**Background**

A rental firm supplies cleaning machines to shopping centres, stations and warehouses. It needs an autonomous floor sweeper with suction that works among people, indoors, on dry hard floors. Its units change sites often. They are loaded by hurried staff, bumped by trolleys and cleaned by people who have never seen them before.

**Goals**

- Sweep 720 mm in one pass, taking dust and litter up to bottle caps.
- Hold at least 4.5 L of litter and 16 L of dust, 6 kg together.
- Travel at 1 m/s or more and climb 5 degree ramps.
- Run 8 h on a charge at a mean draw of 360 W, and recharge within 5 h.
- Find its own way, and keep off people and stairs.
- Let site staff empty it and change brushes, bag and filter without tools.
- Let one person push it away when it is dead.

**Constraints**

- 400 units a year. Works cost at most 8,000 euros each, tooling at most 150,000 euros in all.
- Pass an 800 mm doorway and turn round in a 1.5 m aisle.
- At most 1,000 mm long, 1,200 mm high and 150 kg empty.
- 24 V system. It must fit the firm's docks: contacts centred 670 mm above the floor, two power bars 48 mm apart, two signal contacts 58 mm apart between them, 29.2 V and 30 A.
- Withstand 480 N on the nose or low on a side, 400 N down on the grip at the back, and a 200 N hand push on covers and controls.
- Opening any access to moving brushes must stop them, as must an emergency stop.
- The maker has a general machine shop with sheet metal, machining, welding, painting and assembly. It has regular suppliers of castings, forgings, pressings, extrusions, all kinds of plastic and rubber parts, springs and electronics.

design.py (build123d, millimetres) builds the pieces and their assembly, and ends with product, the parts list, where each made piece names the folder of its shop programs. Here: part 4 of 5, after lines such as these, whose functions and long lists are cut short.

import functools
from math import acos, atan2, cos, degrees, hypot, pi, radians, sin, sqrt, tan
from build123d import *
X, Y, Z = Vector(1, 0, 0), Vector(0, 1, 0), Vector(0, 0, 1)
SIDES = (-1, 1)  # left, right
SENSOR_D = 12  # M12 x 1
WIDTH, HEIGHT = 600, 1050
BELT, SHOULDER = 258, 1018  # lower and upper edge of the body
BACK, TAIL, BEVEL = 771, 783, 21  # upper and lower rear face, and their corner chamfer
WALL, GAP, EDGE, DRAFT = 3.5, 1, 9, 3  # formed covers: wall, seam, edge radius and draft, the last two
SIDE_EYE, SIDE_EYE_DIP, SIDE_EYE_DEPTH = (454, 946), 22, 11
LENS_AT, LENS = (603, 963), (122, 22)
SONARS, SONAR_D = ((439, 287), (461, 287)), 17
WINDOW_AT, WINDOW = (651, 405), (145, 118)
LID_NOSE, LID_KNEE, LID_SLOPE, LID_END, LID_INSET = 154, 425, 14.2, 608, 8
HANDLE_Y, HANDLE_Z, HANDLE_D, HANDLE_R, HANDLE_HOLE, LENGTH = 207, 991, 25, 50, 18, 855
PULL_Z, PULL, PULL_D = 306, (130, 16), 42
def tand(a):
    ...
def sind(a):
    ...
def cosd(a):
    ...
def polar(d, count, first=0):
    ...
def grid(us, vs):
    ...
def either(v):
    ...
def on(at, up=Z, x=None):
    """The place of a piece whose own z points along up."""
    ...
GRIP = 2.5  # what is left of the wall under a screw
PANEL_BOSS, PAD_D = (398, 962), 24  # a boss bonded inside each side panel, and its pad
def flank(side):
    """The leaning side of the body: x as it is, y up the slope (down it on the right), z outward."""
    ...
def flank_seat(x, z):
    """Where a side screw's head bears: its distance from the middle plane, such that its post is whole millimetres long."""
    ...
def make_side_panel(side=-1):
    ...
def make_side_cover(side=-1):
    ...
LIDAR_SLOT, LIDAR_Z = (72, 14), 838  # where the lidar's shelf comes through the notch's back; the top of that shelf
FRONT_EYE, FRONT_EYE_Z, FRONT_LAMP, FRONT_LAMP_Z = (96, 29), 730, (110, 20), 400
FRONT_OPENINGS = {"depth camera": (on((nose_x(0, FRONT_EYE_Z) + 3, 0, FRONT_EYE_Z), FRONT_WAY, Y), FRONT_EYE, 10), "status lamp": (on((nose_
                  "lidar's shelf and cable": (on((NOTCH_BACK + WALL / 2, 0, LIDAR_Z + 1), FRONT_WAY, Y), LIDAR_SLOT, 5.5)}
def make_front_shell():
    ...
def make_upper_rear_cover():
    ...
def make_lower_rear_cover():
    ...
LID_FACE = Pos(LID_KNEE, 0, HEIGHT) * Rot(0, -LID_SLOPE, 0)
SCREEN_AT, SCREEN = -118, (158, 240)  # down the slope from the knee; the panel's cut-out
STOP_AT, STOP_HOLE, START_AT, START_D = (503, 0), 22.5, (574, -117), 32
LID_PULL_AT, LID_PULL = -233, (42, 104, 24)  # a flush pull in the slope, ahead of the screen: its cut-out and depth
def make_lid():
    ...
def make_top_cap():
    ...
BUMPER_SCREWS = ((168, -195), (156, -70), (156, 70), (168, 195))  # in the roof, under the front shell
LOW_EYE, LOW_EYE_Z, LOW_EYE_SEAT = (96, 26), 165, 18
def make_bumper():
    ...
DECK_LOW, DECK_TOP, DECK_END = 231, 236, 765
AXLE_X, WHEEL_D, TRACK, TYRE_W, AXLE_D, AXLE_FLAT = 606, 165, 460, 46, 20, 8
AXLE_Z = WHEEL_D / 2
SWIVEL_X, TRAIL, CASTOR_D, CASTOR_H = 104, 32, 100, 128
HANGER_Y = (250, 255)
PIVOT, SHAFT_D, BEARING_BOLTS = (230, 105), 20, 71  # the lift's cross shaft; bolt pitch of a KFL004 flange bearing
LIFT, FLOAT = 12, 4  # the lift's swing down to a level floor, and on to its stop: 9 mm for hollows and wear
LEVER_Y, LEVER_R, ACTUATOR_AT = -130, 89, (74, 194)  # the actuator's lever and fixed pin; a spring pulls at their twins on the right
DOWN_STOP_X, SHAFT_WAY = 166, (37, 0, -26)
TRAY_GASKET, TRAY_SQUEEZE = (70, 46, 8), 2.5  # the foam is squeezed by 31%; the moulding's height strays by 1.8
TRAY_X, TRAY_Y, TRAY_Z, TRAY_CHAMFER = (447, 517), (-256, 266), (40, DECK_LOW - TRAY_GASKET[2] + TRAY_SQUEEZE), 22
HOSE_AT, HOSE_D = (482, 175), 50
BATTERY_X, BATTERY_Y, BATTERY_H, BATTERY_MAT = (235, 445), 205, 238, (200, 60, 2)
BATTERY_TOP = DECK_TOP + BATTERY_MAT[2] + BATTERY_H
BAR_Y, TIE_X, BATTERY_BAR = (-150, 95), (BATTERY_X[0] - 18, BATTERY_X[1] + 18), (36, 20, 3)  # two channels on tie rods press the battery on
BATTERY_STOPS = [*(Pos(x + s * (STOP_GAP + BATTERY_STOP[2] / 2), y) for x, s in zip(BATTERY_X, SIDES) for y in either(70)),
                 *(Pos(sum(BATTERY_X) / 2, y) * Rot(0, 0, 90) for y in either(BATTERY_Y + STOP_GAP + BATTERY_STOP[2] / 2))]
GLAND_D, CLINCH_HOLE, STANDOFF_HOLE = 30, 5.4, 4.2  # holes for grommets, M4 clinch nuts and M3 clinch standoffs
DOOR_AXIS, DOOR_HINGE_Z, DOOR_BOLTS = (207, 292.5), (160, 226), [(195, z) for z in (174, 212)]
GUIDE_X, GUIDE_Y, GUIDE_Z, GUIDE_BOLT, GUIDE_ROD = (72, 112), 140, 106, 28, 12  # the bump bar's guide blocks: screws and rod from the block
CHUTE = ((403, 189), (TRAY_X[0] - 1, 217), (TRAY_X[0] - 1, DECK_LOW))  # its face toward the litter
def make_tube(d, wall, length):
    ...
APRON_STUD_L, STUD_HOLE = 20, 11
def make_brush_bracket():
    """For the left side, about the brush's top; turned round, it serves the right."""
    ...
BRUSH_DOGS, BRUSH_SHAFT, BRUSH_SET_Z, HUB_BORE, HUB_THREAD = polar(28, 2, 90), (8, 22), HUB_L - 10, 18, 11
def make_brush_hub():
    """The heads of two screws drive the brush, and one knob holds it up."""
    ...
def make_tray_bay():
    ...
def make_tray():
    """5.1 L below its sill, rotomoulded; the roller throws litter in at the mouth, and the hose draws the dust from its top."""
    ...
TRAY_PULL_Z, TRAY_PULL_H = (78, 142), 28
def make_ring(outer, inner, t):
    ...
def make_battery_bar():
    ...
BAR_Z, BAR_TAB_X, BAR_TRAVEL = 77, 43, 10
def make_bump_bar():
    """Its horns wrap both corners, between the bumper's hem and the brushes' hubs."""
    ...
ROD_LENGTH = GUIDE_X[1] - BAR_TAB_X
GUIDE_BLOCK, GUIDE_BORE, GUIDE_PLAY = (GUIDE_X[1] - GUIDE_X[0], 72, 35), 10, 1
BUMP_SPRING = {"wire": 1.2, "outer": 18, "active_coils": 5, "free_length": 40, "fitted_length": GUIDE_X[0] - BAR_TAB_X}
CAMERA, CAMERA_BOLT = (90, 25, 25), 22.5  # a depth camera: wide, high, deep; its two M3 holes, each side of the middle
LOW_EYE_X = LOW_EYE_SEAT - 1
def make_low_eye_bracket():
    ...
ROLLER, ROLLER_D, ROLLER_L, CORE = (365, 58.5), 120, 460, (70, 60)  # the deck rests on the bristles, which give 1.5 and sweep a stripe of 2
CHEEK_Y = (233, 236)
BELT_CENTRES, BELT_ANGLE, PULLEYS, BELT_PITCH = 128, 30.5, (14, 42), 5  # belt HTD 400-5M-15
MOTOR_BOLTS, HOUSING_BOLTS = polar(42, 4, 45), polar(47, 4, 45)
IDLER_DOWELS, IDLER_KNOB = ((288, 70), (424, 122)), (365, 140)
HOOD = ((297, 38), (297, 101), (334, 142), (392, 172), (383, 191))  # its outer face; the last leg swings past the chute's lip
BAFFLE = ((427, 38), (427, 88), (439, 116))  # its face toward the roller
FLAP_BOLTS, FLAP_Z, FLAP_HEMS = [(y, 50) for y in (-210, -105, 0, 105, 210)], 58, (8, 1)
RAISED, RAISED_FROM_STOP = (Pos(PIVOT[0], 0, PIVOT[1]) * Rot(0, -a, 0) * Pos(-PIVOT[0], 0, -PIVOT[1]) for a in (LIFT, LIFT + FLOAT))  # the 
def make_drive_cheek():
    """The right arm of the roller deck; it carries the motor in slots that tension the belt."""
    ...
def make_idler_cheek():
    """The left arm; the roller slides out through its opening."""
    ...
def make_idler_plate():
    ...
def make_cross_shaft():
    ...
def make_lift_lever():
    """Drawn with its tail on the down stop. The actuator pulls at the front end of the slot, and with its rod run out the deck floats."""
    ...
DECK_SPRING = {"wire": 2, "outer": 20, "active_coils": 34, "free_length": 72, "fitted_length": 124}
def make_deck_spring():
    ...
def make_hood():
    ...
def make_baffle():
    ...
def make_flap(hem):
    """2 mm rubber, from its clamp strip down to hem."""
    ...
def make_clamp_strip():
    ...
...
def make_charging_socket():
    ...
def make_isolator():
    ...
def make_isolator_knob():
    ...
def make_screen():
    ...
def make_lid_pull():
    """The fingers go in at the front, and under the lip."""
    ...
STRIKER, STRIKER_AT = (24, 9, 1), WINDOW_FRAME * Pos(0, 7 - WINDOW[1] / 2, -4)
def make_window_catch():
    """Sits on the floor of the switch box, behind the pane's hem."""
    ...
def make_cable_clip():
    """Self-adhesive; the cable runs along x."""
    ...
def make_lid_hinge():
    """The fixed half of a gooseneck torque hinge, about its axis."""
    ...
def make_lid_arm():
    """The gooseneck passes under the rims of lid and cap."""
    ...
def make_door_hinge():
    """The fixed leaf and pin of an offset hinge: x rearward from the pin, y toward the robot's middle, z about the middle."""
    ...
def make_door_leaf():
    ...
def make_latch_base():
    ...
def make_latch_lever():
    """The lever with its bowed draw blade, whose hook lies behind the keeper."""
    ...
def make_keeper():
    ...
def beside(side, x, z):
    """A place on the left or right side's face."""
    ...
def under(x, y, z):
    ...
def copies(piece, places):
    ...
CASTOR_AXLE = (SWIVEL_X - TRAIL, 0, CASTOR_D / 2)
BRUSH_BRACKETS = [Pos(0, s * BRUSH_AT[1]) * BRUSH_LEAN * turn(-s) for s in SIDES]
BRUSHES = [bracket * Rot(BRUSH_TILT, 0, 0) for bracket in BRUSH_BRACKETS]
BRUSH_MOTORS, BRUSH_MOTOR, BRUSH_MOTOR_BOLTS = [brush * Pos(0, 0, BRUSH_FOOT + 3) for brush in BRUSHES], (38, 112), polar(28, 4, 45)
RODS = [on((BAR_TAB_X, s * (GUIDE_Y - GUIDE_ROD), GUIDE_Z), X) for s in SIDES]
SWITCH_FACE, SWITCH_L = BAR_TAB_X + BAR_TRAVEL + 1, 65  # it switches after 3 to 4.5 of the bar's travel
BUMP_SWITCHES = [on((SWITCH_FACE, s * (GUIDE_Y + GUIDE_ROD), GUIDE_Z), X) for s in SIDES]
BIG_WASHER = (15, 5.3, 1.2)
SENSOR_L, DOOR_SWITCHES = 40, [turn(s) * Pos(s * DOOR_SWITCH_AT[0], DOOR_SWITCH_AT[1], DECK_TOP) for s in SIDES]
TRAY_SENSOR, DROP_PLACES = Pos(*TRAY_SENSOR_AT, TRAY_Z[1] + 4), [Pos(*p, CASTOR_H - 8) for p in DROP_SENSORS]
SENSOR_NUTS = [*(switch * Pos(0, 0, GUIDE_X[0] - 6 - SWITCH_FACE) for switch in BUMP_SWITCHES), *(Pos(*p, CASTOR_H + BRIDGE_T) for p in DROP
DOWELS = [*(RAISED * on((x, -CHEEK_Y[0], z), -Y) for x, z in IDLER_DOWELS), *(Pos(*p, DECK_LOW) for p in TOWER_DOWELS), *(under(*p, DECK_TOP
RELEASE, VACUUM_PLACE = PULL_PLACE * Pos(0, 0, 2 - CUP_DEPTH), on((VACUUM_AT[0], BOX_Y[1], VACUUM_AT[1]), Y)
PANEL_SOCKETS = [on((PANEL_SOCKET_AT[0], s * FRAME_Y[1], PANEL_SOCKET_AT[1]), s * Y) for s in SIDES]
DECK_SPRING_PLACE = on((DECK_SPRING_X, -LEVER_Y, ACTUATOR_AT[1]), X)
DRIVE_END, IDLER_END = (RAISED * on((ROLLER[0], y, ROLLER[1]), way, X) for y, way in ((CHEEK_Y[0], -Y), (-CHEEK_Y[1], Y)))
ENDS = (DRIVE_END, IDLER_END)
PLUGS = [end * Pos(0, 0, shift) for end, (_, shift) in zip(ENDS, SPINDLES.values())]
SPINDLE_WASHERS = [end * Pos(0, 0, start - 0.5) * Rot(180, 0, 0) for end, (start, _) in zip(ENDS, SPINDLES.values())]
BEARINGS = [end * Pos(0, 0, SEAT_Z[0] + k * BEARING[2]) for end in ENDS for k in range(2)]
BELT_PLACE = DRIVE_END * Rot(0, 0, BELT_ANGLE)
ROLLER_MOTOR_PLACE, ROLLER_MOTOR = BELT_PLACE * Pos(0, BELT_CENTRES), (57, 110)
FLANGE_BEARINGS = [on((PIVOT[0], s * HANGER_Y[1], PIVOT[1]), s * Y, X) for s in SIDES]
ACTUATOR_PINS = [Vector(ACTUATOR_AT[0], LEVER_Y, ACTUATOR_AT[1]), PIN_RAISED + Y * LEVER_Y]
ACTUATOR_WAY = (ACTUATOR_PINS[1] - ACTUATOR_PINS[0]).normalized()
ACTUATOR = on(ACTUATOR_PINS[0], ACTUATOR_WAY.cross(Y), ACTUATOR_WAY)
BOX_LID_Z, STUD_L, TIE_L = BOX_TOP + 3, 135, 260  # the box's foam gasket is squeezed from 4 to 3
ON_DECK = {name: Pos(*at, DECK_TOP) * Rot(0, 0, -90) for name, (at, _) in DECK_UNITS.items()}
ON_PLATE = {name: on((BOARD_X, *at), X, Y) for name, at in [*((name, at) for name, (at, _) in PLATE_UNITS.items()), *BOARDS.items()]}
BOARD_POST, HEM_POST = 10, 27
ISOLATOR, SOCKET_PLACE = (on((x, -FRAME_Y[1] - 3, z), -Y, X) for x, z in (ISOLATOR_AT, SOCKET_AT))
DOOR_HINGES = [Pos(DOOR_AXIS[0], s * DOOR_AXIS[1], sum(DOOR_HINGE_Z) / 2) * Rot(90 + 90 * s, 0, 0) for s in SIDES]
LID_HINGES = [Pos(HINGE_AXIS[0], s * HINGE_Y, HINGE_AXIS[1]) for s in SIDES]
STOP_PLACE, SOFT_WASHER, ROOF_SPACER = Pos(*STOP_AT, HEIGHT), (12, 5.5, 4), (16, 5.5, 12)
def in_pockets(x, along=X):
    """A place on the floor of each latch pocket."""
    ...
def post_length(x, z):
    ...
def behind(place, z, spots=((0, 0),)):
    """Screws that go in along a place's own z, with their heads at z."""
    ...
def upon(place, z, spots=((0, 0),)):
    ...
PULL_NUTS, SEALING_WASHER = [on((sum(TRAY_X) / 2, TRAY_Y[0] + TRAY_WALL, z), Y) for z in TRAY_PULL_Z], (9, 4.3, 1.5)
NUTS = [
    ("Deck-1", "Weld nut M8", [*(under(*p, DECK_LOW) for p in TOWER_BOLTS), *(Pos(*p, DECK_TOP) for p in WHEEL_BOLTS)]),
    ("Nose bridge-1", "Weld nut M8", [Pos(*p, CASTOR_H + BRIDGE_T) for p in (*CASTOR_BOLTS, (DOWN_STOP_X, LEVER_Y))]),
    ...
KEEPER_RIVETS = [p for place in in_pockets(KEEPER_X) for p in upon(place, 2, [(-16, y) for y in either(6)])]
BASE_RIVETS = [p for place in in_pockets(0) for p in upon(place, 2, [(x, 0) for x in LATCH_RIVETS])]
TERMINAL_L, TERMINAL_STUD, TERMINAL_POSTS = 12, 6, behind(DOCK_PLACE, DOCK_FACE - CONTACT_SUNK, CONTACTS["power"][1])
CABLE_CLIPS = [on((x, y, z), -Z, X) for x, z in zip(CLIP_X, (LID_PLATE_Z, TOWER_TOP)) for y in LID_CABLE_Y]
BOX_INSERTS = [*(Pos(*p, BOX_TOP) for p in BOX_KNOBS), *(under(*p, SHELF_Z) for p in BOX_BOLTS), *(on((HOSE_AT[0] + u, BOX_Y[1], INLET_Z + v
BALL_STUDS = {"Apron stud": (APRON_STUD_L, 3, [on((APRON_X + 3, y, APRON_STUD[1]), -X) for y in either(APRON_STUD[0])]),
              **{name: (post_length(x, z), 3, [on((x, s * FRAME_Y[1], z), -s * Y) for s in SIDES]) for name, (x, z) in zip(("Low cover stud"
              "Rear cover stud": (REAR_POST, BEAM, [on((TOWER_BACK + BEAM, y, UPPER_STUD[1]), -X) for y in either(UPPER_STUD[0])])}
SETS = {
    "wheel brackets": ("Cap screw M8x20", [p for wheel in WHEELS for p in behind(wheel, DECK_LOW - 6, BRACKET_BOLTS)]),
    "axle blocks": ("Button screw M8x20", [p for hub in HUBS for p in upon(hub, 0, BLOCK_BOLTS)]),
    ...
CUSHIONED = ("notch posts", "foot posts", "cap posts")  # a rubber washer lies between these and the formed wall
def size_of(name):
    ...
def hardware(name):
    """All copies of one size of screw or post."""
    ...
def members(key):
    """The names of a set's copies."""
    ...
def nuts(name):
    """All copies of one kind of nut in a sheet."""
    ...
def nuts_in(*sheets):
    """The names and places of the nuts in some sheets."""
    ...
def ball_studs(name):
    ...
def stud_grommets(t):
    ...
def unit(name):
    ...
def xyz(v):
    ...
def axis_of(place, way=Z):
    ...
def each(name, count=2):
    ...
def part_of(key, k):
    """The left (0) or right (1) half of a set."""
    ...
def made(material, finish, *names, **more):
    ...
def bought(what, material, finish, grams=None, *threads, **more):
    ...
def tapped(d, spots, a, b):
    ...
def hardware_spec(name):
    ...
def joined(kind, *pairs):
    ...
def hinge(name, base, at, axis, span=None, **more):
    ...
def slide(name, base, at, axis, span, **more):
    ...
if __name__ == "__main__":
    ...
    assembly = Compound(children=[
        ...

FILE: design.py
        make_bump_bar(),  # Bump bar-1
        *copies(make_bar_trim(), [Pos(0, 0, BAR_Z + 1.5) * Rot(90 - 90 * s, 0, 0) for s in SIDES]),  # Bar trim
        *copies(make_ring(*BIG_WASHER), [guide * Pos(0, 0, ROD_LENGTH) for guide in RODS] + SPINDLE_WASHERS),  # Large washer
        *copies(make_sensor(SWITCH_L), BUMP_SWITCHES),  # Bump switch
        *copies(make_sensor(SENSOR_L), DROP_PLACES),  # Drop sensor
        TRAY_SENSOR * make_sensor(SENSOR_L),  # Tray sensor-1
        *copies(make_door_switch(), DOOR_SWITCHES),  # Door switch
        *copies(make_nut(SENSOR_D, 18, 6), SENSOR_NUTS),  # Switch nut
        make_low_eye_bracket(),  # Low camera bracket-1
        *copies(make_depth_camera(), [Pos(LOW_EYE_X, 0, LOW_EYE_Z), Pos(FRONT_EYE_X, 0, FRONT_EYE_Z)]),  # Depth camera
        *copies(make_brush_bracket(), BRUSH_BRACKETS),  # Brush bracket
        *copies(make_motor_case(*BRUSH_MOTOR, 18, BRUSH_SHAFT[0], BRUSH_MOTOR_BOLTS, 3), BRUSH_MOTORS),  # Brush gearmotor
        *copies(make_motor_shaft(*BRUSH_SHAFT), BRUSH_MOTORS),  # Brush gearmotor shaft
        *copies(make_brush_hub(), BRUSHES),  # Brush hub
        *copies(make_side_brush(), BRUSHES),  # Side brush
        RAISED * make_drive_cheek(),  # Drive cheek-1
        RAISED * make_idler_cheek(),  # Idler cheek-1
        RAISED * make_idler_plate(),  # Idler plate-1
        on((PIVOT[0], 0, PIVOT[1]), Y) * make_cross_shaft(),  # Cross shaft-1
        *copies(make_lift_lever(), [RAISED_FROM_STOP * Pos(0, y) for y in (LEVER_Y, -LEVER_Y)]),  # Lift lever
        DECK_SPRING_PLACE * make_deck_spring(),  # Deck spring-1
        RAISED * make_hood(),  # Hood-1
        RAISED * make_baffle(),  # Baffle-1
        RAISED * Pos(HOOD[0][0] - 2, 0) * make_flap(FLAP_HEMS[0]),  # Front flap-1
        RAISED * Pos(BAFFLE[0][0] + 2, 0) * make_flap(FLAP_HEMS[1]),  # Rear flap-1
        *copies(make_clamp_strip(), [RAISED * Pos(HOOD[0][0] - 4, 0), RAISED * Pos(BAFFLE[0][0] + 4, 0)]),  # Clamp strip
        *nuts("Clinch nut"),  # Clinch nut
        *copies(make_strip(*LIP), [lip_place(*CHUTE[1::-1], 12, -4), RAISED * lip_place(*BAFFLE[-2:], 14)]),  # Sealing lip
        *copies(make_round(DOWEL), DOWELS),  # Dowel
        *copies(make_knob(6, 12), [*(p for brush in BRUSHES for p in behind(brush, -5)), RAISED * on((IDLER_KNOB[0], -CHEEK_Y[1] - 3, IDLER_KNOB[1]), -Y)]),  # Knob
        *copies(make_bearing_housing(), ENDS),  # Bearing housing
        *copies(make_ring(BEARING[1], 18.4, BEARING[2]), BEARINGS),  # Bearing outer ring
        *copies(make_ring(18.4, BEARING[0], BEARING[2]), BEARINGS),  # Bearing inner ring
        *copies(make_circlip(), [end * Pos(0, 0, SEAT_Z[1]) for end in ENDS]),  # Circlip
        DRIVE_END * make_spindle("drive"),  # Drive spindle-1
        IDLER_END * make_spindle("idler"),  # Idler spindle-1
        *copies(make_roller_plug(), PLUGS),  # Roller plug
        PLUGS[0] * on((-LUG_PIN / 2, 0, PIN_Z), X) * make_tube(4, 0.8, LUG_PIN),  # Spring pin-1
        PLUGS[1] * on((-IDLER_PIN / 2, 0, PIN_Z), X) * make_tube(4, 0.8, IDLER_PIN),  # Idler pin-1
        DRIVE_END * make_key(),  # Key-1
        DRIVE_END * make_pulley(PULLEYS[1]),  # Roller pulley-1
        ROLLER_MOTOR_PLACE * make_pulley(PULLEYS[0]),  # Motor pulley-1
        BELT_PLACE * Pos(0, 0, PULLEY_Z[0] + 1.5) * make_belt(),  # Belt-1
        ROLLER_MOTOR_PLACE * make_motor_case(*ROLLER_MOTOR, 25, 8, MOTOR_BOLTS, 4),  # Roller motor-1
        ROLLER_MOTOR_PLACE * make_motor_shaft(8, 32),  # Roller motor shaft-1
        BELT_PLACE * Pos(0, 0, -3) * Rot(0, 180, 0) * make_belt_guard(),  # Belt guard-1
        RAISED * on((ROLLER[0], 0, ROLLER[1]), Y, X) * make_roller_brush(),  # Roller brush-1
        *copies(make_flange_housing(), FLANGE_BEARINGS),  # Flange bearing
        *copies(make_flange_insert(), FLANGE_BEARINGS),  # Flange bearing insert
        ACTUATOR * make_actuator_case(),  # Lift actuator-1
        ACTUATOR * make_actuator_rod(),  # Lift actuator rod-1
        *copies(make_round(CLEVIS_PIN), [on(p, Y) for p in ACTUATOR_PINS]),  # Clevis pin
        *copies(make_e_clip(), [on(p + Y * 8.12, Y, Z) for p in ACTUATOR_PINS]),  # E-clip
        under(DOWN_STOP_X, LEVER_Y, CASTOR_H) * make_nut(8, 13, 6.8),  # Stop nut-1
        make_tray_bay(),  # Tray bay-1
        make_tray(),  # Tray-1
        make_tray_pull(),  # Tray pull-1
        *copies(make_ring(*SEALING_WASHER), PULL_NUTS),  # Sealing washer
        *copies(make_nut(4, 7, 3.2), [place * Pos(0, 0, SEALING_WASHER[2]) for place in PULL_NUTS]),  # Nut M4
        Pos(*HOSE_AT, DECK_LOW - TRAY_GASKET[2]) * make_ring(*TRAY_GASKET),  # Tray gasket-1
        make_battery(),  # Battery-1
        *copies(make_strip(*BATTERY_MAT), [Pos(sum(BATTERY_X) / 2, y, DECK_TOP) for y in BAR_Y]),  # Battery mat
        *copies(make_battery_bar(), [Pos(0, y, BATTERY_TOP) for y in BAR_Y]),  # Battery bar
        ON_DECK["Wheel driver"] * unit("Wheel driver"),  # Wheel driver-1
        ON_DECK["Contactor"] * unit("Contactor"),  # Contactor-1
        ON_DECK["Precharge contactor"] * unit("Precharge contactor"),  # Precharge contactor-1
        ON_DECK["Main fuse"] * unit("Main fuse"),  # Main fuse-1
        make_side_frame(-1),  # Left frame-1
        make_side_frame(1),  # Right frame-1
        make_shelf(),  # Shelf-1
        make_electrics_plate(),  # Electrics plate-1
        make_front_beam(),  # Front beam-1
        make_nose_strap(),  # Nose strap-1
        make_top_beam(),  # Top beam-1
        make_middle_beam(),  # Middle beam-1
        make_hinge_beam(),  # Hinge beam-1
        *copies(make_handle_bush(), [on((TOWER_BACK + BEAM, s * HANDLE_Y, HANDLE_Z), X) for s in SIDES]),  # Handle bush
        *copies(make_grommet(2), [on((BOARD_X - 2, *p), X) for p in PLATE_GLANDS]),  # Plate grommet
        ON_PLATE["Computer"] * unit("Computer"),  # Computer-1
        ON_PLATE["Network unit"] * unit("Network unit"),  # Network unit-1
        ON_PLATE["Roller driver"] * unit("Roller driver"),  # Roller driver-1
        ON_PLATE["Brush driver"] * unit("Brush driver"),  # Brush driver-1
        ON_PLATE["Converter"] * unit("Converter"),  # Converter-1
        ON_PLATE["Charge fuse"] * unit("Charge fuse"),  # Charge fuse-1
        ON_PLATE["Charge diode"] * unit("Charge diode"),  # Charge diode-1
        ON_PLATE["Safety relay"] * unit("Safety relay"),  # Safety relay-1
        *copies(make_round(PANEL_SOCKET), PANEL_SOCKETS),  # Panel socket
        *copies(make_nut(PANEL_SOCKET_D, 19, 3), [place * Pos(0, 0, -6) for place in PANEL_SOCKETS]),  # Panel socket nut
        *stud_grommets(3),  # Stud grommet
        *stud_grommets(BEAM),  # Beam grommet
        *copies(make_ring(STANDOFF_HOLE, 3, BOARD_POST + 2), [p for name in BOARDS for p in upon(ON_PLATE[name], -2, BOARD_HOLES)]),  # Board standoff
        ON_PLATE["Controller"] * Pos(0, 0, BOARD_POST) * make_board(),  # Controller-1
        ON_PLATE["Distribution board"] * Pos(0, 0, BOARD_POST) * make_board(),  # Distribution board-1
        make_bag_box(),  # Bag box-1
        *copies(make_round(INSERT), BOX_INSERTS),  # Insert
        VACUUM_PLACE * make_round(VACUUM_SWITCH),  # Vacuum switch-1
        Pos(0, 0, BOX_LID_Z - 4) * make_box_gasket(),  # Box gasket-1
        Pos(0, 0, BOX_LID_Z) * make_box_lid(),  # Box lid-1
        *copies(make_knob(5, 12), [Pos(*p, BOX_LID_Z + 4) for p in BOX_KNOBS]),  # Box knob
        make_elbow(),  # Elbow-1
        on((HOSE_AT[0], ELBOW_Y - ELBOW_GASKET[2], INLET_Z), Y, X) * Rot(0, 0, 180) * make_elbow_gasket(),  # Elbow gasket-1
        make_bag(),  # Dust bag-1
        Pos(*FAN_AT, SHELF_Z - 2) * make_round(FILTER),  # Filter-1
        Pos(*FAN_AT, SHELF_Z + BOX_WALL / 2) * make_o_ring(44, 3),  # Filter seal-1
        Pos(*HOSE_AT, HOSE_Z[0]) * make_tube(HOSE_D + 6, 3, HOSE_Z[1] - HOSE_Z[0]),  # Hose-1
        *copies(make_hose_clip(), [Pos(*HOSE_AT, HOSE_Z[0] + 15), Pos(*HOSE_AT, HOSE_Z[1] - 15)]),  # Hose clip
        Pos(*FAN_AT, FAN_TOP) * make_fan_case(),  # Fan-1
        Pos(*FAN_AT, FAN_TOP) * make_fan_impeller(),  # Fan impeller-1
        Pos(*FAN_AT, FAN_TOP) * make_ring(*FAN_GASKET),  # Fan gasket-1
        Pos(*FAN_AT, FAN_FOOT) * make_ring(*FAN_CUSHION),  # Fan cushion-1
        Pos(*FAN_AT, FAN_FOOT) * make_muffler(),  # Muffler-1
        Pos(*FAN_AT, FAN_FOOT) * make_tube(MUFFLER[0] - 2 * MUFFLER[1], 10, MUFFLER[2]),  # Muffler foam-1
        Pos(*FAN_AT, FAN_FOOT) * make_muffler_plate(),  # Muffler plate-1
        *copies(make_lock_nut(5), [*(under(*p, FAN_FOOT - 3) for p in FAN_BOLTS), *(Pos(*p, BATTERY_TOP + BATTERY_BAR[2]) for p in grid(TIE_X, BAR_Y))]),  # Nut M5
        make_switch_box(),  # Switch box-1
        ISOLATOR * make_isolator(),  # Isolator-1
        ISOLATOR * make_isolator_knob(),  # Isolator knob-1
        SOCKET_PLACE * make_charging_socket(),  # Charging socket-1
        SOCKET_PLACE * Pos(0, 0, -7) * make_nut(24, 30, 4),  # Socket nut-1
        WINDOW_FRAME * make_window(),  # Window-1
        *copies(make_window_lug(), [WINDOW_FRAME * Pos(u, *WINDOW_AXIS) for u in either(WINDOW[0] / 2 - 4)]),  # Window lug
        WINDOW_FRAME * on((0, *WINDOW_AXIS), X) * make_window_rod(),  # Window rod-1
        make_window_catch(),  # Window catch-1
        STRIKER_AT * make_strip(*STRIKER),  # Striker-1
        make_front_eye_bracket(),  # Front camera bracket-1
        make_lidar_shelf(),  # Lidar shelf-1
        Pos(LIDAR_X, 0, LIDAR_Z) * make_lidar(),  # Lidar-1
        make_bumper(),  # Bumper-1
        *copies(make_ring(*ROOF_SPACER), [Pos(*p, DECK_TOP) for p in BUMPER_SCREWS] + [p * Pos(0, 0, HEM_POST) for p in SETS["hem posts"][1]]),  # Rubber spacer
        *copies(make_ring(*SOFT_WASHER), [p * Pos(0, 0, size_of(SETS[key][0])[2]) for key in CUSHIONED for p in SETS[key][1]]),  # Rubber washer
        make_front_shell(),  # Front shell-1
        FRONT_OPENINGS["status lamp"][0] * make_status_lamp(),  # Status lamp-1
        make_door(-1),  # Left door-1
        make_door(1),  # Right door-1
        *copies(make_latch_pocket(*DOOR_POCKET), in_pockets(LATCH_X[0])),  # Door pocket
        on((sum(TRAY_X) / 2, SHEET - SIDE, sum(TRAY_PULL_Z) / 2), Y, X) * make_tray_keeper(),  # Tray keeper-1
        *copies(make_round(RIVET), KEEPER_RIVETS + BASE_RIVETS),  # Rivet
        *copies(make_keeper(), in_pockets(KEEPER_X)),  # Keeper
        *copies(make_door_hinge(), DOOR_HINGES),  # Door hinge
        *copies(make_door_leaf(), DOOR_HINGES),  # Door hinge leaf
        *copies(make_strip(*DOOR_SKIRT), [on((DOOR_SKIRT_AT[0], s * (SIDE - SHEET), DOOR_SKIRT_AT[1]), -s * Y, X) for s in SIDES]),  # Door flap
        make_skirt(-1),  # Left skirt-1
        make_skirt(1),  # Right skirt-1
        *copies(make_latch_pocket(*SKIRT_POCKET), in_pockets(LATCH_X[1], -X)),  # Skirt pocket
        *copies(make_latch_base(), in_pockets(LATCH_PIVOT[0])),  # Latch base
        *copies(make_latch_lever(), in_pockets(LATCH_PIVOT[0])),  # Latch lever
        flank(-1) * make_side_cover(-1),  # Left side cover-1
        flank(1) * make_side_cover(1),  # Right side cover-1
        *ball_studs("Low cover stud"),  # Low cover stud
        *ball_studs("High cover stud"),  # High cover stud
        flank(-1) * make_side_panel(-1),  # Left side panel-1
        flank(1) * make_side_panel(1),  # Right side panel-1
        *copies(make_boss(post_length(*PANEL_BOSS)), [on((PANEL_BOSS[0], s * (flank_seat(*PANEL_BOSS) - GRIP), PANEL_BOSS[1]), -s * Y) for s in SIDES]),  # Panel boss
        *copies(make_light_lens(), [beside(s, *LENS_AT) for s in SIDES]),  # Light lens
        *copies(make_strip(*LED_STRIP), [beside(s, *LENS_AT) * Pos(0, 0, -4 - LED_STRIP[2]) for s in SIDES]),  # Light strip
        *copies(make_round(SONAR), [beside(s, *p) for s in SIDES for p in SONARS]),  # Ultrasonic head
        *copies(make_round(SIDE_CAMERA), [beside(s, *SIDE_EYE) * Pos(0, 0, -SIDE_EYE_DEPTH) * Rot(-s * SIDE_EYE_DIP, 0, 0) for s in SIDES]),  # Side camera
        make_lower_rear_cover(),  # Lower rear cover-1
        *ball_studs("Apron stud"),  # Apron stud
        DOCK_PLACE * make_contact_block(),  # Contact block-1
        *copies(make_contact("power"), upon(DOCK_PLACE, DOCK_FACE - CONTACT_SUNK, CONTACTS["power"][1])),  # Power contact
        *copies(make_contact("signal"), upon(DOCK_PLACE, DOCK_FACE - CONTACT_SUNK, CONTACTS["signal"][1])),  # Signal contact
        *copies(make_post(TERMINAL_L, 5, TERMINAL_STUD, 8), TERMINAL_POSTS),  # Terminal post

        PULL_PLACE * make_pull_cup(),  # Pull cup-1
        RELEASE * make_round(RELEASE_SLEEVE),  # Release sleeve-1
        RELEASE * make_release_handle(),  # Release handle-1
        on((RELEASE_X[0], 0, PULL_Z), -X) * make_nut(RELEASE_D, 21, 7),  # Release nut-1
        make_upper_rear_cover(),  # Upper rear cover-1
        *ball_studs("Rear cover stud"),  # Rear cover stud
        make_rear_camera(),  # Rear camera-1
        Pos(0, 0, HANDLE_Z) * make_handle(),  # Handle-1
        *copies(make_handle_plug(), [on((HANDLE_START, s * HANDLE_Y, HANDLE_Z), X) for s in SIDES]),  # Handle plug
        *copies(make_handle_collar(), [on((BACK, s * HANDLE_Y, HANDLE_Z), X) for s in SIDES]),  # Handle collar
        *copies(make_lid_hinge(), LID_HINGES),  # Lid hinge
        *copies(make_lid_arm(), LID_HINGES),  # Lid hinge arm
        *copies(make_strip(*LID_BUFFER), [beside(s, LID_BUFFER_X, SHOULDER) * on((0, -s * (LID_INSET + WALL / 2) * tand(DRAFT), -LID_INSET - WALL / 2), (0, -s * cosd(DRAFT), sind(DRAFT)), X) for s in SIDES]),  # Lid buffer
        make_lid(),  # Lid-1
        Pos(0, 0, LID_PLATE_Z) * make_lid_plate(),  # Lid plate-1
        *copies(make_round([(0, 0), (2, 0), (2, 11.5), (1.55, 12), (0, 12)]), [under(*p, HEIGHT - GRIP) for p in LID_STUDS]),  # Clinch stud
        *copies(make_lock_nut(4), [under(*p, LID_PLATE_Z - 2) for p in LID_STUDS]),  # Lock nut M4
        *copies(make_cable_clip(), CABLE_CLIPS),  # Cable clip
        LID_FACE * Pos(SCREEN_AT, 0) * make_screen(),  # Touch screen-1
        LID_FACE * Pos(LID_PULL_AT, 0) * make_lid_pull(),  # Lid pull-1
        Pos(*START_AT, HEIGHT) * make_round(START_BUTTON),  # Start button-1
        STOP_PLACE * make_round(STOP_BODY),  # Stop switch-1
        STOP_PLACE * make_round(STOP_BUTTON),  # Stop button-1
        STOP_PLACE * make_ring(60, STOP_HOLE, 3),  # Stop collar-1
        Pos(*STOP_AT, LID_PLATE_Z - 5) * make_nut(22, 27, 5),  # Stop switch nut-1
        make_top_cap(),  # Top cap-1
        *hardware("Button screw M3x6"),  # Button screw M3x6
        *hardware("Button screw M3x12"),  # Button screw M3x12
        *hardware("Button screw M4x6"),  # Button screw M4x6
        *hardware("Button screw M4x8"),  # Button screw M4x8
        *hardware("Button screw M4x10"),  # Button screw M4x10
        *hardware("Button screw M5x8"),  # Button screw M5x8
        *hardware("Button screw M5x10"),  # Button screw M5x10
        *hardware("Button screw M5x12"),  # Button screw M5x12
        *hardware("Button screw M5x20"),  # Button screw M5x20
        *hardware("Button screw M6x12"),  # Button screw M6x12
        *hardware("Button screw M8x20"),  # Button screw M8x20
        *hardware("Cap screw M3x8"),  # Cap screw M3x8
        *hardware("Cap screw M4x8"),  # Cap screw M4x8
        *hardware("Cap screw M4x12"),  # Cap screw M4x12
        *hardware("Cap screw M4x25"),  # Cap screw M4x25
        *hardware("Cap screw M5x10"),  # Cap screw M5x10
        *hardware("Cap screw M5x16"),  # Cap screw M5x16
        *hardware("Cap screw M5x40"),  # Cap screw M5x40
        *hardware("Cap screw M6x20"),  # Cap screw M6x20
        *hardware("Cap screw M8x16"),  # Cap screw M8x16
        *hardware("Cap screw M8x20"),  # Cap screw M8x20
        *hardware("Cap screw M8x55"),  # Cap screw M8x55
        *hardware("Cover screw M5x12"),  # Cover screw M5x12
        *hardware("Cover screw M5x16"),  # Cover screw M5x16
        *hardware("Hexagon bolt M8x25"),  # Hexagon bolt M8x25
        *hardware("Post M5x14"),  # Post M5x14
        *hardware("Post M5x16"),  # Post M5x16
        *hardware("Post M5x20"),  # Post M5x20
        *hardware("Post M5x27"),  # Post M5x27
        *hardware("Post M5x30"),  # Post M5x30
        *hardware("Post M5x35"),  # Post M5x35
        *hardware("Post M5x40"),  # Post M5x40
        *hardware("Post M5x44"),  # Post M5x44
        *hardware("Post M5x46"),  # Post M5x46
        *hardware("Post M5x67"),  # Post M5x67
        *hardware("Set screw M4x5"),  # Set screw M4x5
        *hardware("Set screw M5x12"),  # Set screw M5x12
        *hardware("Stud M5x135"),  # Stud M5x135
        *hardware("Stud M5x260"),  # Stud M5x260
    ])

    SILVER, CHARCOAL, BLACK, SLATE, FRAME = "#a9abad paint", "#3c3d3e paint", "#1c1d1d paint", "#55575a paint", "#2a2b2c paint"
    HUB_MOTOR = "brushless hub motor 24 V 200 W, 165 mm PU tyre, with encoder and a spring-applied brake with cable release"
    CASTOR = "swivel castor 100 mm, conductive PU wheel, plate 102 x 82, 150 kg"  # it drains the static charge of brushes and hose from the chassis to the floor
    GEARMOTOR = "brushless planetary gear motor 24 V 30 W, 25:1, 38 mm, with Hall sensors"
    ROLLER_BLDC, FAN = "brushless motor 24 V 150 W, 3000 rpm, 57 mm, with Hall sensors", "three-stage brushless suction fan motor 24 V 450 W, 25 kPa, 130 mm, with an inlet guard and its own driver"
    LIFTER = "self-locking linear actuator 24 V 20 W, 500 N, 25 mm stroke, 10 mm/s, with limit switches and a long clevis"
    KFL, LATCH, OFFSET_HINGE, TORQUE_HINGE = "flange bearing KFL004", "over-centre draw latch, 110 mm", "concealed offset hinge, 66 mm, one leaf to weld on", "gooseneck torque hinge, 3 N m"
    MAIN_SWITCH, STOP_SWITCH = "battery isolator switch 48 V 200 A", "emergency stop switch 22 mm, two NC contacts, twist to release"
    SEALED_BEARING, RELEASE_CONTROL = "sealed ball bearing 6201-2RS", "T-handle control with two Bowden cables, 25 mm stroke, twist to lock"
    SHEET_NUTS = [(sheet, name) for sheet in dict.fromkeys(row[0] for row in NUTS) for name in nuts_in(sheet)]
    STANDOFFS = each("Board standoff", len(BOARDS) * len(BOARD_HOLES))
    NAMES = ("left", "right")
    DECK_DOWELS, BEAM_DOWELS = each("Dowel", len(DOWELS))[2:-2], each("Dowel", len(DOWELS))[-2:]
    DOOR_OPEN, LATCH_OPEN, LID_OPEN, WINDOW_OPEN = 100, 60, 90, 108
    TRAY_OUT = TRAY_Y[1] + SIDE + 12
    PLUS, MINUS, PORT = (Vector(*p, BATTERY_TOP + 12) for p in TERMINALS)
    STUDS, MOTOR_END = [(ISOLATOR * Pos(u, 0, -38)).position for u in either(14)], (ROLLER_MOTOR_PLACE * Pos(0, 0, ROLLER_MOTOR[1])).position
    rearward, upward = axis_of(RAISED, X), axis_of(RAISED)

    product = {
        "name": "Autonomous floor sweeper",
        "yearly": 400,
        "pieces": {
            **made("ABS", SILVER, "Front shell", "Left side panel", "Right side panel", "Upper rear cover"),
            **made("ABS", CHARCOAL, "Left side cover", "Right side cover", "Lower rear cover"),
            **made("ABS", SLATE, "Lid", "Top cap"),
            **made("ABS", BLACK, "Bumper"),
            **made("mild steel S235", FRAME, "Deck", "Nose bridge", "Lift hanger", "Actuator lug", "Tray guide", "Hose spigot", "Apron", "Wheel bracket", "Bump bar", "Left frame", "Right frame",
                   "Electrics plate", "Front beam", "Nose strap", "Top beam", "Middle beam", "Hinge beam", "Handle bush", "Lidar shelf", "Shelf", "Skirt stay", "Chute wing", "Battery stop", "Release bracket"),
            **made("mild steel S235", "zinc steel", "Axle cap", "Brush bracket", "Low camera bracket", "Front camera bracket", "Battery bar", "Muffler plate"),
            **made("mild steel S235", BLACK, "Handle", "Handle plug"),
            **made("steel DC01", BLACK, "Left door", "Right door", "Left skirt", "Right skirt", "Door pocket", "Skirt pocket"),
            **made("stainless steel 304", "stainless steel", "Drive cheek", "Idler cheek", "Idler plate", "Cross shaft", "Lift lever", "Hood", "Baffle", "Clamp strip", "Tray bay", "Window rod", "Bump spring", "Deck spring"),
            **made("stainless steel 303", "stainless steel", "Drive spindle", "Idler spindle", "Guide rod"),
            **made("aluminium 6061-T6", "aluminium", "Axle block", "Brush hub", "Bearing housing"),
            **made("aluminium 5052-H32", "aluminium", "Box lid", "Lid plate"),
            **made("copper", "nickel", "Power contact", "Signal contact"),
            **made("acetal (POM)", "black plastic", "Roller plug", "Contact block"),
            **made("acetal (POM)", "black plastic", "Guide block", threads=[thread(False, 12, *((x, GUIDE_ROD, GUIDE_Z - CASTOR_H) for x in either(GUIDE_BLOCK[0] / 2)), 1)]),
            **made("acetal (POM)", "white plastic", "Handle collar"),
            **made("HDPE", "#30343a plastic", "Tray", "Bag box"),
            **made("PVC", "grey plastic", "Muffler"),
            **made("ABS", "black plastic", "Belt guard", "Switch box", "Pull cup"),
            **made("acrylic", "white plastic", "Light lens"),
            **made("acrylic", "#141414 clear", "Window", "Window lug"),
            **made("rubber NBR", "black rubber", "Front flap", "Rear flap", "Sealing lip", "Door flap", "Battery mat", "Fan cushion"),
            **made("foam", "black foam", "Tray gasket", "Box gasket", "Elbow gasket", "Fan gasket", "Lid buffer", "Tray keeper"),
            **made("FR4", "green plastic", "Controller", "Distribution board"),
            "Hub motor stator": bought(HUB_MOTOR, "steel", "steel", 2600),
            "Hub motor rotor": bought(HUB_MOTOR, "aluminium", "#2a2b2c paint", 1400),
            "Tyre": bought(HUB_MOTOR, "rubber", "#38393a rubber", 450),
            "Castor plate": bought(CASTOR, "steel", "zinc steel", 350),
            "Castor fork": bought(CASTOR, "steel", "zinc steel", 330),
            "Castor wheel": bought(CASTOR, "PA6", "#38393a plastic", 240),
            "Brush gearmotor": bought(GEARMOTOR, "steel", "blackened steel", 560, *tapped(3, BRUSH_MOTOR_BOLTS, 0, 8)),
            "Brush gearmotor shaft": bought(GEARMOTOR, "steel", "steel", 25),
            "Side brush": bought("side brush 220 mm, nylon bristles", "PA6", "#4a4b4c plastic", 180),
            "Roller brush": bought("roller brush 120 x 460, nylon bristles", "PP", "#d9d5c8 plastic", 1100),
            "Roller motor": bought(ROLLER_BLDC, "steel", "blackened steel", 1150, *tapped(4, MOTOR_BOLTS, 0, 8)),
            "Roller motor shaft": bought(ROLLER_BLDC, "steel", "steel", 25),
            "Roller pulley": bought("timing pulley HTD 42-5M-15, bore 12 with keyway", "aluminium", "aluminium"),
            "Motor pulley": bought("timing pulley HTD 14-5M-15, bore 8", "aluminium", "aluminium", None, thread(False, 4, (9, 0, PULLEY_Z[0] - 3.5), (3, 0, PULLEY_Z[0] - 3.5))),
            "Belt": bought("timing belt HTD 400-5M-15", "rubber", "black rubber"),
            "Key": bought("parallel key DIN 6885 4 x 4 x 14", "steel", "steel"),
            "Spring pin": bought(f"spring pin ISO 8752 4 x {LUG_PIN}", "spring steel", "blackened steel"),
            "Idler pin": bought(f"spring pin ISO 8752 4 x {IDLER_PIN}", "spring steel", "blackened steel"),
            "Circlip": bought("circlip DIN 472 32", "spring steel", "blackened steel", flexible=True),
            "Bearing outer ring": bought(SEALED_BEARING, "bearing steel", "steel", 27),
            "Bearing inner ring": bought(SEALED_BEARING, "bearing steel", "steel", 10),
            "Flange bearing": bought(KFL, "zinc", "zinc steel", 150),
            "Flange bearing insert": bought(KFL, "steel", "steel", 50, thread(False, 4, (14, 0, COLLAR_SET_Z), (SHAFT_D / 2, 0, COLLAR_SET_Z))),
            "Lift actuator": bought(LIFTER, "aluminium", "aluminium", 700),
            "Lift actuator rod": bought(LIFTER, "steel", "steel", 110),
            "Clevis pin": bought("clevis pin 6 x 18 with groove", "steel", "zinc steel"),
            "E-clip": {"bought": "DIN6799 5"},
            "Dowel": {"bought": "ISO2338 6x12", "material": "stainless steel"},
            "Insert": bought("closed-end barbed heat-set insert M5 x 10", "brass", "brass", None, thread(False, 5, (0, 0, 0), (0, 0, -8.5))),
            "Rivet": {"bought": "RIVET 3x3.5"},
            "Clinch stud": {"bought": "STUD M4x12"},
            "Lock nut M4": {"bought": "ISO10511 M4"},
            "Terminal post": post_spec(TERMINAL_L, 5, TERMINAL_STUD, "brass", "nickel"),
            "Cable clip": bought("self-adhesive cable clip 19 x 19", "PA6", "black plastic"),
            "Stop nut": {"bought": "ISO4032 M8"},
            "Clinch nut": {"bought": "CLINCH M4", "material": "hardened stainless steel"},  # the kind for stainless sheet; all are alike, so that none is mixed up
            "Board standoff": {"bought": f"STANDOFF M3x{BOARD_POST + 2}"},
            **{f"Weld nut M{d}": bought(f"hexagon weld nut DIN 929 M{d}", *(("stainless steel", "steel") if d == 6 else ("steel", FRAME)), None, *tapped(d, [(0, 0)], 0, high)) for d, (_, high) in WELD_NUT.items()},
            "Sealing washer": bought("EPDM sealing washer 9 x 4.3 x 1.5", "rubber EPDM", "black rubber"),
            "Nut M4": {"bought": "ISO4032 M4"},
            "Nut M5": {"bought": "ISO7040 M5"},
            "Switch nut": {"bought": "ISO4035 M12x1"},
            "Large washer": bought("washer DIN 9021 M5", "steel", "zinc steel"),
            "Rubber washer": bought("rubber washer 12 x 5.5 x 4", "rubber", "black rubber"),
            "Rubber spacer": bought("rubber spacer 16 x 5.5 x 12", "rubber", "black rubber"),
            "Grommet": bought("rubber grommet 30 x 5", "rubber", "black rubber"),
            "Plate grommet": bought("rubber grommet 30 x 2", "rubber", "black rubber"),
            "Knob": bought("knurled knob M6 x 12 with a nylon patch", "PA6", "#e8b400 plastic", 15, thread(True, 6, (0, 0, 0), (0, 0, -12))),
            "Box knob": bought("knurled knob M5 x 12", "PA6", "#e8b400 plastic", 13, thread(True, 5, (0, 0, 0), (0, 0, -12))),
            "Panel boss": bought(f"bonding standoff M5 x {post_length(*PANEL_BOSS)}", "stainless steel", "steel", None, *tapped(5, [(0, 0)], post_length(*PANEL_BOSS), post_length(*PANEL_BOSS) - 12)),
            **{name: bought(f"bonding ball stud {STUD_NECK} x {length}", "stainless steel", "steel") for name, (length, _, _) in BALL_STUDS.items()},
            "Stud grommet": bought(f"rubber grommet {STUD_HOLE} x 3 for a ball stud", "rubber", "black rubber"),
            "Beam grommet": bought(f"rubber grommet {STUD_HOLE} x {BEAM} for a ball stud", "rubber", "black rubber"),
            "Bar trim": bought("self-adhesive rubber edge trim 9 x 12, for 3 mm sheet", "rubber EPDM", "black rubber"),
            "Lid pull": bought("flush pull 110 x 48", "ABS", "#3c3d3e plastic"),
            "Window catch": bought("magnetic push-to-open catch, 10 N", "PA6", "black plastic", 8),
            "Striker": bought("self-adhesive steel striker 24 x 9", "steel", "zinc steel"),
            "Release sleeve": bought(RELEASE_CONTROL, "steel", "zinc steel", None, thread(True, RELEASE_D, (0, 0, 0), (0, 0, -62), 1)),
            "Release handle": bought(RELEASE_CONTROL, "stainless steel", "stainless steel"),
            "Release nut": {"bought": f"ISO4035 M{RELEASE_D}x1"},
            "Tray pull": bought("bow handle, 64 mm centres", "PA6", "#e8b400 plastic"),
            "Door hinge": bought(OFFSET_HINGE, "steel", "zinc steel", None, *(thread(False, 5, *((x - DOOR_AXIS[0], DOOR_AXIS[1] - HANGER_Y[1] - t, z - sum(DOOR_HINGE_Z) / 2) for t in (0, 5))) for x, z in DOOR_BOLTS)),
            "Door hinge leaf": bought(OFFSET_HINGE, "steel", "zinc steel"),
            "Latch base": bought(LATCH, "steel", "blackened steel"),
            "Latch lever": bought(LATCH, "steel", "#2a2b2c paint"),
            "Keeper": bought("keeper for a draw latch", "steel", "blackened steel"),
            "Lid hinge": bought(TORQUE_HINGE, "steel", "zinc steel"),
            "Lid hinge arm": bought(TORQUE_HINGE, "steel", "zinc steel"),
            "Fan": bought(FAN, "aluminium", "aluminium", 1000),
            "Fan impeller": bought(FAN, "aluminium", "aluminium", 90),
            "Muffler foam": bought("acoustic foam sleeve 154 x 10 x 120", "foam", "#444444 foam"),
            "Filter": bought("pleated filter cartridge, dust class M, 110 x 31", "PP", "white plastic", 90),
            "Filter seal": {"bought": "ORING 44x3"},
            "Dust bag": bought("fleece dust bag 18 L with collar", "felt", "white felt", 70),
            "Elbow": bought("flanged elbow 50 mm", "PP", "black plastic"),
            "Hose": bought("antistatic wire-reinforced suction hose 50 mm", "TPU", "grey rubber", 330),
            "Hose clip": bought("worm-drive hose clip 40-60", "stainless steel", "steel"),
            "Battery": bought("LiFePO4 battery 24 V 120 Ah with BMS protection, thermistors, charge port, CAN and two handles", "ABS", "#23406e plastic", 27000),
            "Main fuse": bought("slow fuse 60 A in its holder", "PA6", "black plastic", 110),
            "Contactor": bought("contactor 24 V 100 A with mirror contact", "PA6", "black plastic", 350),
            "Precharge contactor": bought("contactor 24 V 100 A with mirror contact and a 10 ohm precharge resistor", "PA6", "black plastic", 390),
            "Safety relay": bought("safety relay 24 V 3 W, two channels, with door, feedback and watchdog inputs and a delayed output", "PA6", "#ead600 plastic", 160),
            "Charge fuse": bought("fuse 40 A in its holder", "PA6", "black plastic", 70),
            "Charge diode": bought("dual ideal diode 60 V 50 A", "aluminium", "black anodised aluminium", 140),
            "Wheel driver": bought("two-axis servo driver 24 V, 30 A peak an axis, CAN, with brake outputs", "aluminium", "black anodised aluminium", 600),
            "Roller driver": bought("brushless motor driver 24 V 20 A, CAN", "aluminium", "black anodised aluminium", 280),
            "Brush driver": bought("two-channel brushless motor driver 24 V 5 A, CAN", "aluminium", "black anodised aluminium", 260),
            "Converter": bought("isolated DC-DC converter 24 V to 12 V 10 A", "aluminium", "aluminium", 350),
            "Computer": bought("fanless navigation computer 12 V 40 W, 32 TOPS, with inertial unit", "aluminium", "black anodised aluminium", 1600),
            "Network unit": bought("Ethernet switch with Wi-Fi and 4G, 12 V 6 W", "aluminium", "black anodised aluminium", 320),
            "Lidar": bought("32-beam lidar 12 V 10 W", "aluminium", "#202122 paint", 650, *tapped(4, polar(2 * LIDAR_BOLT, 3), 0, 7)),
            "Depth camera": bought("depth camera, USB 5 V 3 W", "aluminium", "#151515 paint", 75, *tapped(3, [(19, y) for y in either(CAMERA_BOLT)], -CAMERA[1] / 2, 6 - CAMERA[1] / 2),
                                   *(thread(False, 3, (CAMERA[2], y, 0), (CAMERA[2] - 6, y, 0)) for y in either(CAMERA_BOLT))),
            "Rear camera": bought("depth camera module, USB 5 V 2 W", "PC", "#151515 plastic", 40),
            "Side camera": bought("wide-angle camera, USB 5 V 1 W", "PC", "#101216 plastic", 20),
            "Ultrasonic head": bought("ultrasonic range sensor 24 V 0.3 W, CAN", "PBT", "white plastic", 10),
            "Bump switch": bought("inductive proximity switch M12 x 1, 24 V, PNP, normally closed, range 8 mm", "brass", "nickel", 30, thread(True, SENSOR_D, (0, 0, 0), (0, 0, SWITCH_L - 6), 1)),
            "Drop sensor": bought("optical floor sensor M12 x 1, 24 V, PNP, range 150 mm", "brass", "nickel", 20, thread(True, SENSOR_D, (0, 0, 0), (0, 0, SENSOR_L - 6), 1)),
            "Tray sensor": bought("optical proximity switch M12 x 1, 24 V, PNP, with background suppression, range 15 mm", "PBT", "black plastic", 15, thread(True, SENSOR_D, (0, 0, 0), (0, 0, SENSOR_L - 6), 1)),
            "Door switch": bought("inductive safety switch 24 V, two outputs, range 4 mm", "PBT", "#ead600 plastic", 12),
            "Vacuum switch": bought("electronic vacuum sensor 24 V with a normally closed PNP output, set to 18 kPa, M12 x 1 with its seal and three-core cable", "PBT", "black plastic", 25, thread(True, SENSOR_D, (0, 0, 0), (0, 0, -BOX_WALL), 1)),
            "Panel socket": bought("keyed panel socket M16 with its plug, 12 poles", "PA6", "black plastic", 20, thread(True, PANEL_SOCKET_D, (0, 0, 0), (0, 0, -14), 1)),
            "Panel socket nut": bought("panel nut M16 x 1", "brass", "nickel", None, thread(False, PANEL_SOCKET_D, (0, 0, 0), (0, 0, 3), 1)),
            "Light strip": bought("LED strip 24 V 1.5 W, self-adhesive", "PC", "white plastic"),
            "Status lamp": bought("LED marker lamp 24 V 2 W with a plug", "PC", "white plastic", 35),
            "Touch screen": bought("10.1 inch touch screen 12 V 6 W", "glass", "#0c0d10 paint", 480),
            "Start button": bought(f"recessed push button switch 24 V, {START_D} mm", "PC", "#3c3d3e plastic", 35),
            "Stop switch": bought(STOP_SWITCH, "PA6", "#d8d8d8 plastic", 45, thread(True, 22, (0, 0, 3), (0, 0, -14), 1)),
            "Stop button": bought(STOP_SWITCH, "PA6", "#e01212 plastic", 10),
            "Stop collar": bought("yellow collar 60 mm for a stop button", "PA6", "#ead600 plastic"),
            "Stop switch nut": bought("ring nut M22 x 1", "PA6", "black plastic", None, thread(False, 22, (0, 0, 0), (0, 0, 5), 1)),
            "Isolator": bought(MAIN_SWITCH, "PA6", "#c01818 plastic", 200),
            "Isolator knob": bought(MAIN_SWITCH, "PA6", "#c01818 plastic", 25),
            "Charging socket": bought("two-pole charging socket 24 V 40 A", "zinc", "#55575a paint", 70, thread(True, 24, (0, 0, 0), (0, 0, -22), 1)),
            "Socket nut": bought("panel nut M24 x 1", "brass", "nickel", None, thread(False, 24, (0, 0, 0), (0, 0, 4), 1)),
            **{name: hardware_spec(name) for name, _ in SETS.values()},
        },
        "bodies": {
            "frame": ["Deck-1"],
            **{name: names for k, side in enumerate(NAMES) for n in [k + 1] for name, names in {
                f"{side} wheel": [f"Hub motor rotor-{n}", f"Tyre-{n}"],
                f"{side} brush": [f"Brush gearmotor shaft-{n}", f"Brush hub-{n}", f"Side brush-{n}", *part_of("brush hubs", k), *part_of("brush dogs", k), f"Knob-{n}"],
                f"{side} door": [f"{side.title()} door-1", f"Door pocket-{n}", f"Keeper-{n}", f"Door hinge leaf-{n}", f"Door flap-{n}", f"Rivet-{2 * n - 1}", f"Rivet-{2 * n}", *([] if k else ["Tray keeper-1"])],
                f"{side} latch": [f"Latch lever-{n}"]}.items()},
            "castor swivel": ["Castor fork-1"],
            "castor wheel": ["Castor wheel-1"],
            "bump bar": ["Bump bar-1", *each("Bar trim"), *each("Guide rod"), *each("Large washer"), *members("bump bar"), *members("guide rods")],
            "roller deck": ["Drive cheek-1", "Idler cheek-1", "Idler plate-1", "Cross shaft-1", *each("Lift lever"), "Hood-1", "Baffle-1", "Front flap-1", "Rear flap-1", *each("Clamp strip"), "Sealing lip-2",
                            *nuts_in("Hood-1", "Baffle-1", "Drive cheek-1", "Idler cheek-1"), *each("Dowel"), "Knob-3", *each("Bearing housing"), *each("Bearing outer ring", 4), *each("Circlip"), "Roller motor-1", "Belt-1", "Belt guard-1", *each("Flange bearing insert"),
                            *(name for key in ("flaps", "bearing housings", "roller motor", "belt guard", "bearing collars") for name in members(key))],
            "roller": ["Roller brush-1", "Drive spindle-1", "Idler spindle-1", *each("Roller plug"), "Spring pin-1", "Idler pin-1", *each("Bearing inner ring", 4), "Key-1", "Roller pulley-1", "Large washer-3", "Large washer-4",
                       *members("spindles")],
            "roller motor": ["Roller motor shaft-1", "Motor pulley-1", *members("motor pulley")],
            "actuator": ["Lift actuator-1", "Clevis pin-1", "E-clip-1"],
            "lift": ["Lift actuator rod-1", "Clevis pin-2", "E-clip-2"],
            "fan": ["Fan impeller-1"],
            "tray": ["Tray-1", "Tray pull-1", *members("tray pull"), *each("Sealing washer"), *each("Nut M4")],
            "lid": ["Lid-1", "Lid plate-1", *each("Clinch stud", 4), *each("Lock nut M4", 4), *each("Cable clip", 3), *each("Lid hinge arm"), "Touch screen-1", "Lid pull-1", "Start button-1", "Stop switch-1", "Stop collar-1", "Stop switch nut-1"],
            "stop button": ["Stop button-1"],
            "window": ["Window-1", *each("Window lug"), "Striker-1"],
            "brake release": ["Release handle-1"],
            "isolator": ["Isolator knob-1"],
        },
        "joins": [
            *joined("weld", *(("Deck-1", name) for name in ("Nose bridge-1", *each("Lift hanger"), *each("Actuator lug"), "Tray guide-1", "Hose spigot-1", "Apron-1", *each("Skirt stay", 4))),
                    *(("Deck-1", name) for name in (*each("Chute wing"), *each("Battery stop", len(BATTERY_STOPS)), "Release bracket-1")), *(("Tray guide-1", name) for name in each("Chute wing")),
                    *((cheek, name) for cheek in ("Drive cheek-1", "Idler cheek-1") for name in ("Cross shaft-1", "Hood-1", "Baffle-1")), *((name, "Cross shaft-1") for name in each("Lift lever")),
                    *(pair for pair in SHEET_NUTS if "Weld" in pair[1]), *(("Idler cheek-1", name) for name in each("Dowel")),
                    *((side, f"{name}-1") for side in ("Left frame-1", "Right frame-1") for name in ("Shelf", "Electrics plate", "Front beam", "Nose strap", "Top beam", "Middle beam", "Hinge beam")),
                    ("Shelf-1", "Electrics plate-1"), *(("Top beam-1", name) for name in each("Handle bush")), *(("Handle-1", name) for name in each("Handle plug")),
                    *(pair for n, side in enumerate(("Left", "Right"), 1) for pair in ((f"{side} door-1", f"Door pocket-{n}"), (f"{side} door-1", f"Door hinge leaf-{n}"), (f"{side} skirt-1", f"Skirt pocket-{n}")))),
            *joined("glue", ("Tray guide-1", "Sealing lip-1"), ("Baffle-1", "Sealing lip-2"), ("Deck-1", "Tray gasket-1"), ("Box lid-1", "Box gasket-1"), ("Fan-1", "Fan gasket-1"), ("Fan-1", "Fan cushion-1"), ("Muffler plate-1", "Fan cushion-1"), ("Muffler plate-1", "Muffler-1"),
                    ("Front shell-1", "Status lamp-1"), ("Upper rear cover-1", "Rear camera-1"), ("Switch box-1", "Window rod-1"), ("Switch box-1", "Window catch-1"), *(("Window-1", name) for name in (*each("Window lug"), "Striker-1")),
                    *(("Lower rear cover-1", name) for name in each("Apron stud")), *(("Upper rear cover-1", name) for name in each("Rear cover stud")),
                    *((f"{side} side cover-1", f"{level} cover stud-{n}") for n, side in enumerate(("Left", "Right"), 1) for level in ("Low", "High")),
                    *(("Lid-1", name) for name in ("Touch screen-1", "Lid pull-1", "Start button-1", "Lid plate-1")), *(("Bump bar-1", name) for name in each("Bar trim")), ("Left door-1", "Tray keeper-1"),
                    *zip(["Lid plate-1"] * 3 + ["Hinge beam-1"] * 3, each("Cable clip", 6)), *(("Deck-1", name) for name in each("Battery mat")),
                    *((f"{side} side panel-1", name) for n, side in enumerate(("Left", "Right"), 1)
                      for name in (f"Panel boss-{n}", f"Light lens-{n}", f"Side camera-{n}", f"Lid buffer-{n}", f"Ultrasonic head-{2 * n - 1}", f"Ultrasonic head-{2 * n}")),
                    *zip(each("Light lens"), each("Light strip")), ("Left door-1", "Door flap-1"), ("Right door-1", "Door flap-2")),
            # the inserts are melted in, and the hose, the O-ring and the bag's collar are pushed on by hand
            *joined("press", *(("Lid plate-1", name) for name in each("Clinch stud", 4)), ("Drive spindle-1", "Spring pin-1"), ("Idler spindle-1", "Idler pin-1"), *(("Bag box-1", name) for name in each("Insert", len(BOX_INSERTS))),
                    *(pair for pair in SHEET_NUTS if "Clinch" in pair[1]), *(("Electrics plate-1", name) for name in STANDOFFS), *(("Deck-1", name) for name in DECK_DOWELS), *(("Front beam-1", name) for name in BEAM_DOWELS),
                    ("Hose spigot-1", "Hose-1"), ("Elbow-1", "Hose-1"), ("Bag box-1", "Filter seal-1"), ("Elbow-1", "Dust bag-1")),
            *joined("clamp", *(("Hose-1", name) for name in each("Hose clip"))),
            *joined("snap", *zip([*each("Stud grommet", 6), *each("Beam grommet")], (name for kind in BALL_STUDS for name in each(kind)))),
        ],
        "joints": [
            *(joint for k, (side, s) in enumerate(zip(NAMES, SIDES)) for joint in (
                hinge(f"{side} wheel", "frame", (AXLE_X, s * TRACK / 2, AXLE_Z), -Y),
                hinge(f"{side} brush", "frame", BRUSHES[k].position, axis_of(BRUSHES[k]) * s),
                hinge(f"{side} latch", "frame", (LATCH_PIVOT[0], s * LATCH_PIVOT[1], LATCH_Z), Z * -s, (0, LATCH_OPEN), holds_by=[f"Latch lever-{k + 1}", f"Keeper-{k + 1}"]),
                hinge(f"{side} door", "frame", DOOR_HINGES[k].position, Z * s, (0, DOOR_OPEN), after={f"{side} latch": LATCH_OPEN}))),
            hinge("castor swivel", "frame", (SWIVEL_X, 0, CASTOR_H - 12), Z),
            hinge("castor wheel", "castor swivel", CASTOR_AXLE, -Y),
            slide("bump bar", "frame", RODS[0].position, X, (0, BAR_TRAVEL)),  # it also rocks, 2 degrees each way
            hinge("roller deck", "frame", (PIVOT[0], 0, PIVOT[1]), Y, (0, LIFT + FLOAT)),
            hinge("actuator", "frame", ACTUATOR_PINS[0], Y, (-3, 3)),
            slide("lift", "actuator", ACTUATOR_PINS[1], ACTUATOR_WAY, (0, round(STROKE, 2))),
            hinge("roller", "roller deck", DRIVE_END.position, Y),
            hinge("roller motor", "roller deck", ROLLER_MOTOR_PLACE.position, Y),
            hinge("fan", "frame", (*FAN_AT, FAN_TOP - 20), Z),
            slide("tray", "frame", (sum(TRAY_X) / 2, 0, TRAY_Z[0]), -Y, (0, TRAY_OUT), comes_out=True, after={"left latch": LATCH_OPEN, "left door": DOOR_OPEN}),
            hinge("lid", "frame", (HINGE_AXIS[0], 0, HINGE_AXIS[1]), Y, (0, LID_OPEN), holds_by=["Lid hinge-1", "Lid hinge arm-1"]),
            slide("stop button", "lid", STOP_PLACE.position, -Z, (0, 4), holds_by=["Stop switch-1", "Stop button-1"]),
            hinge("window", "frame", (WINDOW_FRAME * Pos(0, *WINDOW_AXIS)).position, axis_of(WINDOW_FRAME, -X), (0, WINDOW_OPEN), holds_by="hand"),
            hinge("isolator", "frame", ISOLATOR.position, -Y, (0, 90), holds_by=["Isolator-1", "Isolator knob-1"]),
            slide("brake release", "frame", RELEASE.position, X, (0, RELEASE_TRAVEL), holds_by=["Release sleeve-1", "Release handle-1"]),
        ],
        "stops": [
            {"joint": "bump bar", "at": 0, "between": ["Large washer-1", "Guide block-1"]},
            {"joint": "bump bar", "at": BAR_TRAVEL, "between": ["Guide rod-1", "Guide block-1"]},
            {"joint": "roller deck", "at": LIFT + FLOAT, "between": ["Lift lever-1", *members("down stop")]},
            {"joint": "tray", "at": 0, "between": ["Tray-1", "Tray bay-1"]},
            {"joint": "left door", "at": 0, "between": ["Left door-1", "Deck-1"]},
            {"joint": "right door", "at": 0, "between": ["Right door-1", "Deck-1"]},
            {"joint": "window", "at": 0, "between": ["Striker-1", "Window catch-1"]},
            *({"joint": "brake release", "at": at, "between": ["Release handle-1", "Release sleeve-1"]} for at in (0, RELEASE_TRAVEL)),
            {"joint": "stop button", "at": 4, "between": ["Stop button-1", "Stop switch-1"]},
        ],
        # The deck's weight holds the end of the lever's slot on this pin. On the floor the pin runs on in the slot, and the roller floats 9 down and 11 up
        "loops": [{"between": ["lift", "roller deck"], "at": xyz(ACTUATOR_PINS[1]), "axis": xyz(Y)}],
        "couples": [{"follows": "roller motor", "drive": "roller", "between": ["Motor pulley-1", "Roller pulley-1"], "belt": "Belt-1"}],
        "springs": [{"copy": name, "from": ["bump bar", xyz(guide.position)], "to": ["frame", xyz(guide.position + X * BUMP_SPRING["fitted_length"])]} for name, guide in zip(each("Bump spring"), RODS)]
                   + [{"copy": "Deck spring-1", "from": ["frame", xyz(DECK_SPRING_PLACE.position)], "to": ["roller deck", xyz(DECK_SPRING_PLACE.position + X * DECK_SPRING["fitted_length"])]}],
        "rolls": {"along": xyz(-X), "wheels": [["left wheel", "Tyre-1"], ["right wheel", "Tyre-2"], ["castor wheel", "Castor wheel-1"]]},
        "drives": [
            *({"joint": f"{side} wheel", "by": [f"Hub motor stator-{n}", f"Hub motor rotor-{n}"], "rated": 8, "peak": 20, "speed": 834, "brake": True} for n, side in enumerate(NAMES, 1)),
            *({"joint": f"{side} brush", "by": [f"Brush gearmotor-{n}", f"Brush gearmotor shaft-{n}"], "rated": 1.8, "peak": 4, "speed": 720} for n, side in enumerate(NAMES, 1)),
            {"joint": "roller", "by": ["Roller motor-1", "Roller motor shaft-1"], "rated": 1.4, "peak": 3.5, "speed": 6000},
            {"joint": "lift", "by": ["Lift actuator-1", "Lift actuator rod-1"], "rated": 500, "peak": 750, "speed": 10, "brake": True},  # it holds by its self-locking screw
            {"joint": "fan", "by": ["Fan-1", "Fan impeller-1"], "rated": 0.18, "peak": 0.3, "speed": 120000},
        ],
        "tools": [{"on": "Tray-1", "at": [sum(TRAY_X) / 2, 0, sum(TRAY_Z) / 2], "payload_kg": 6}],  # the dirt of tray and bag together
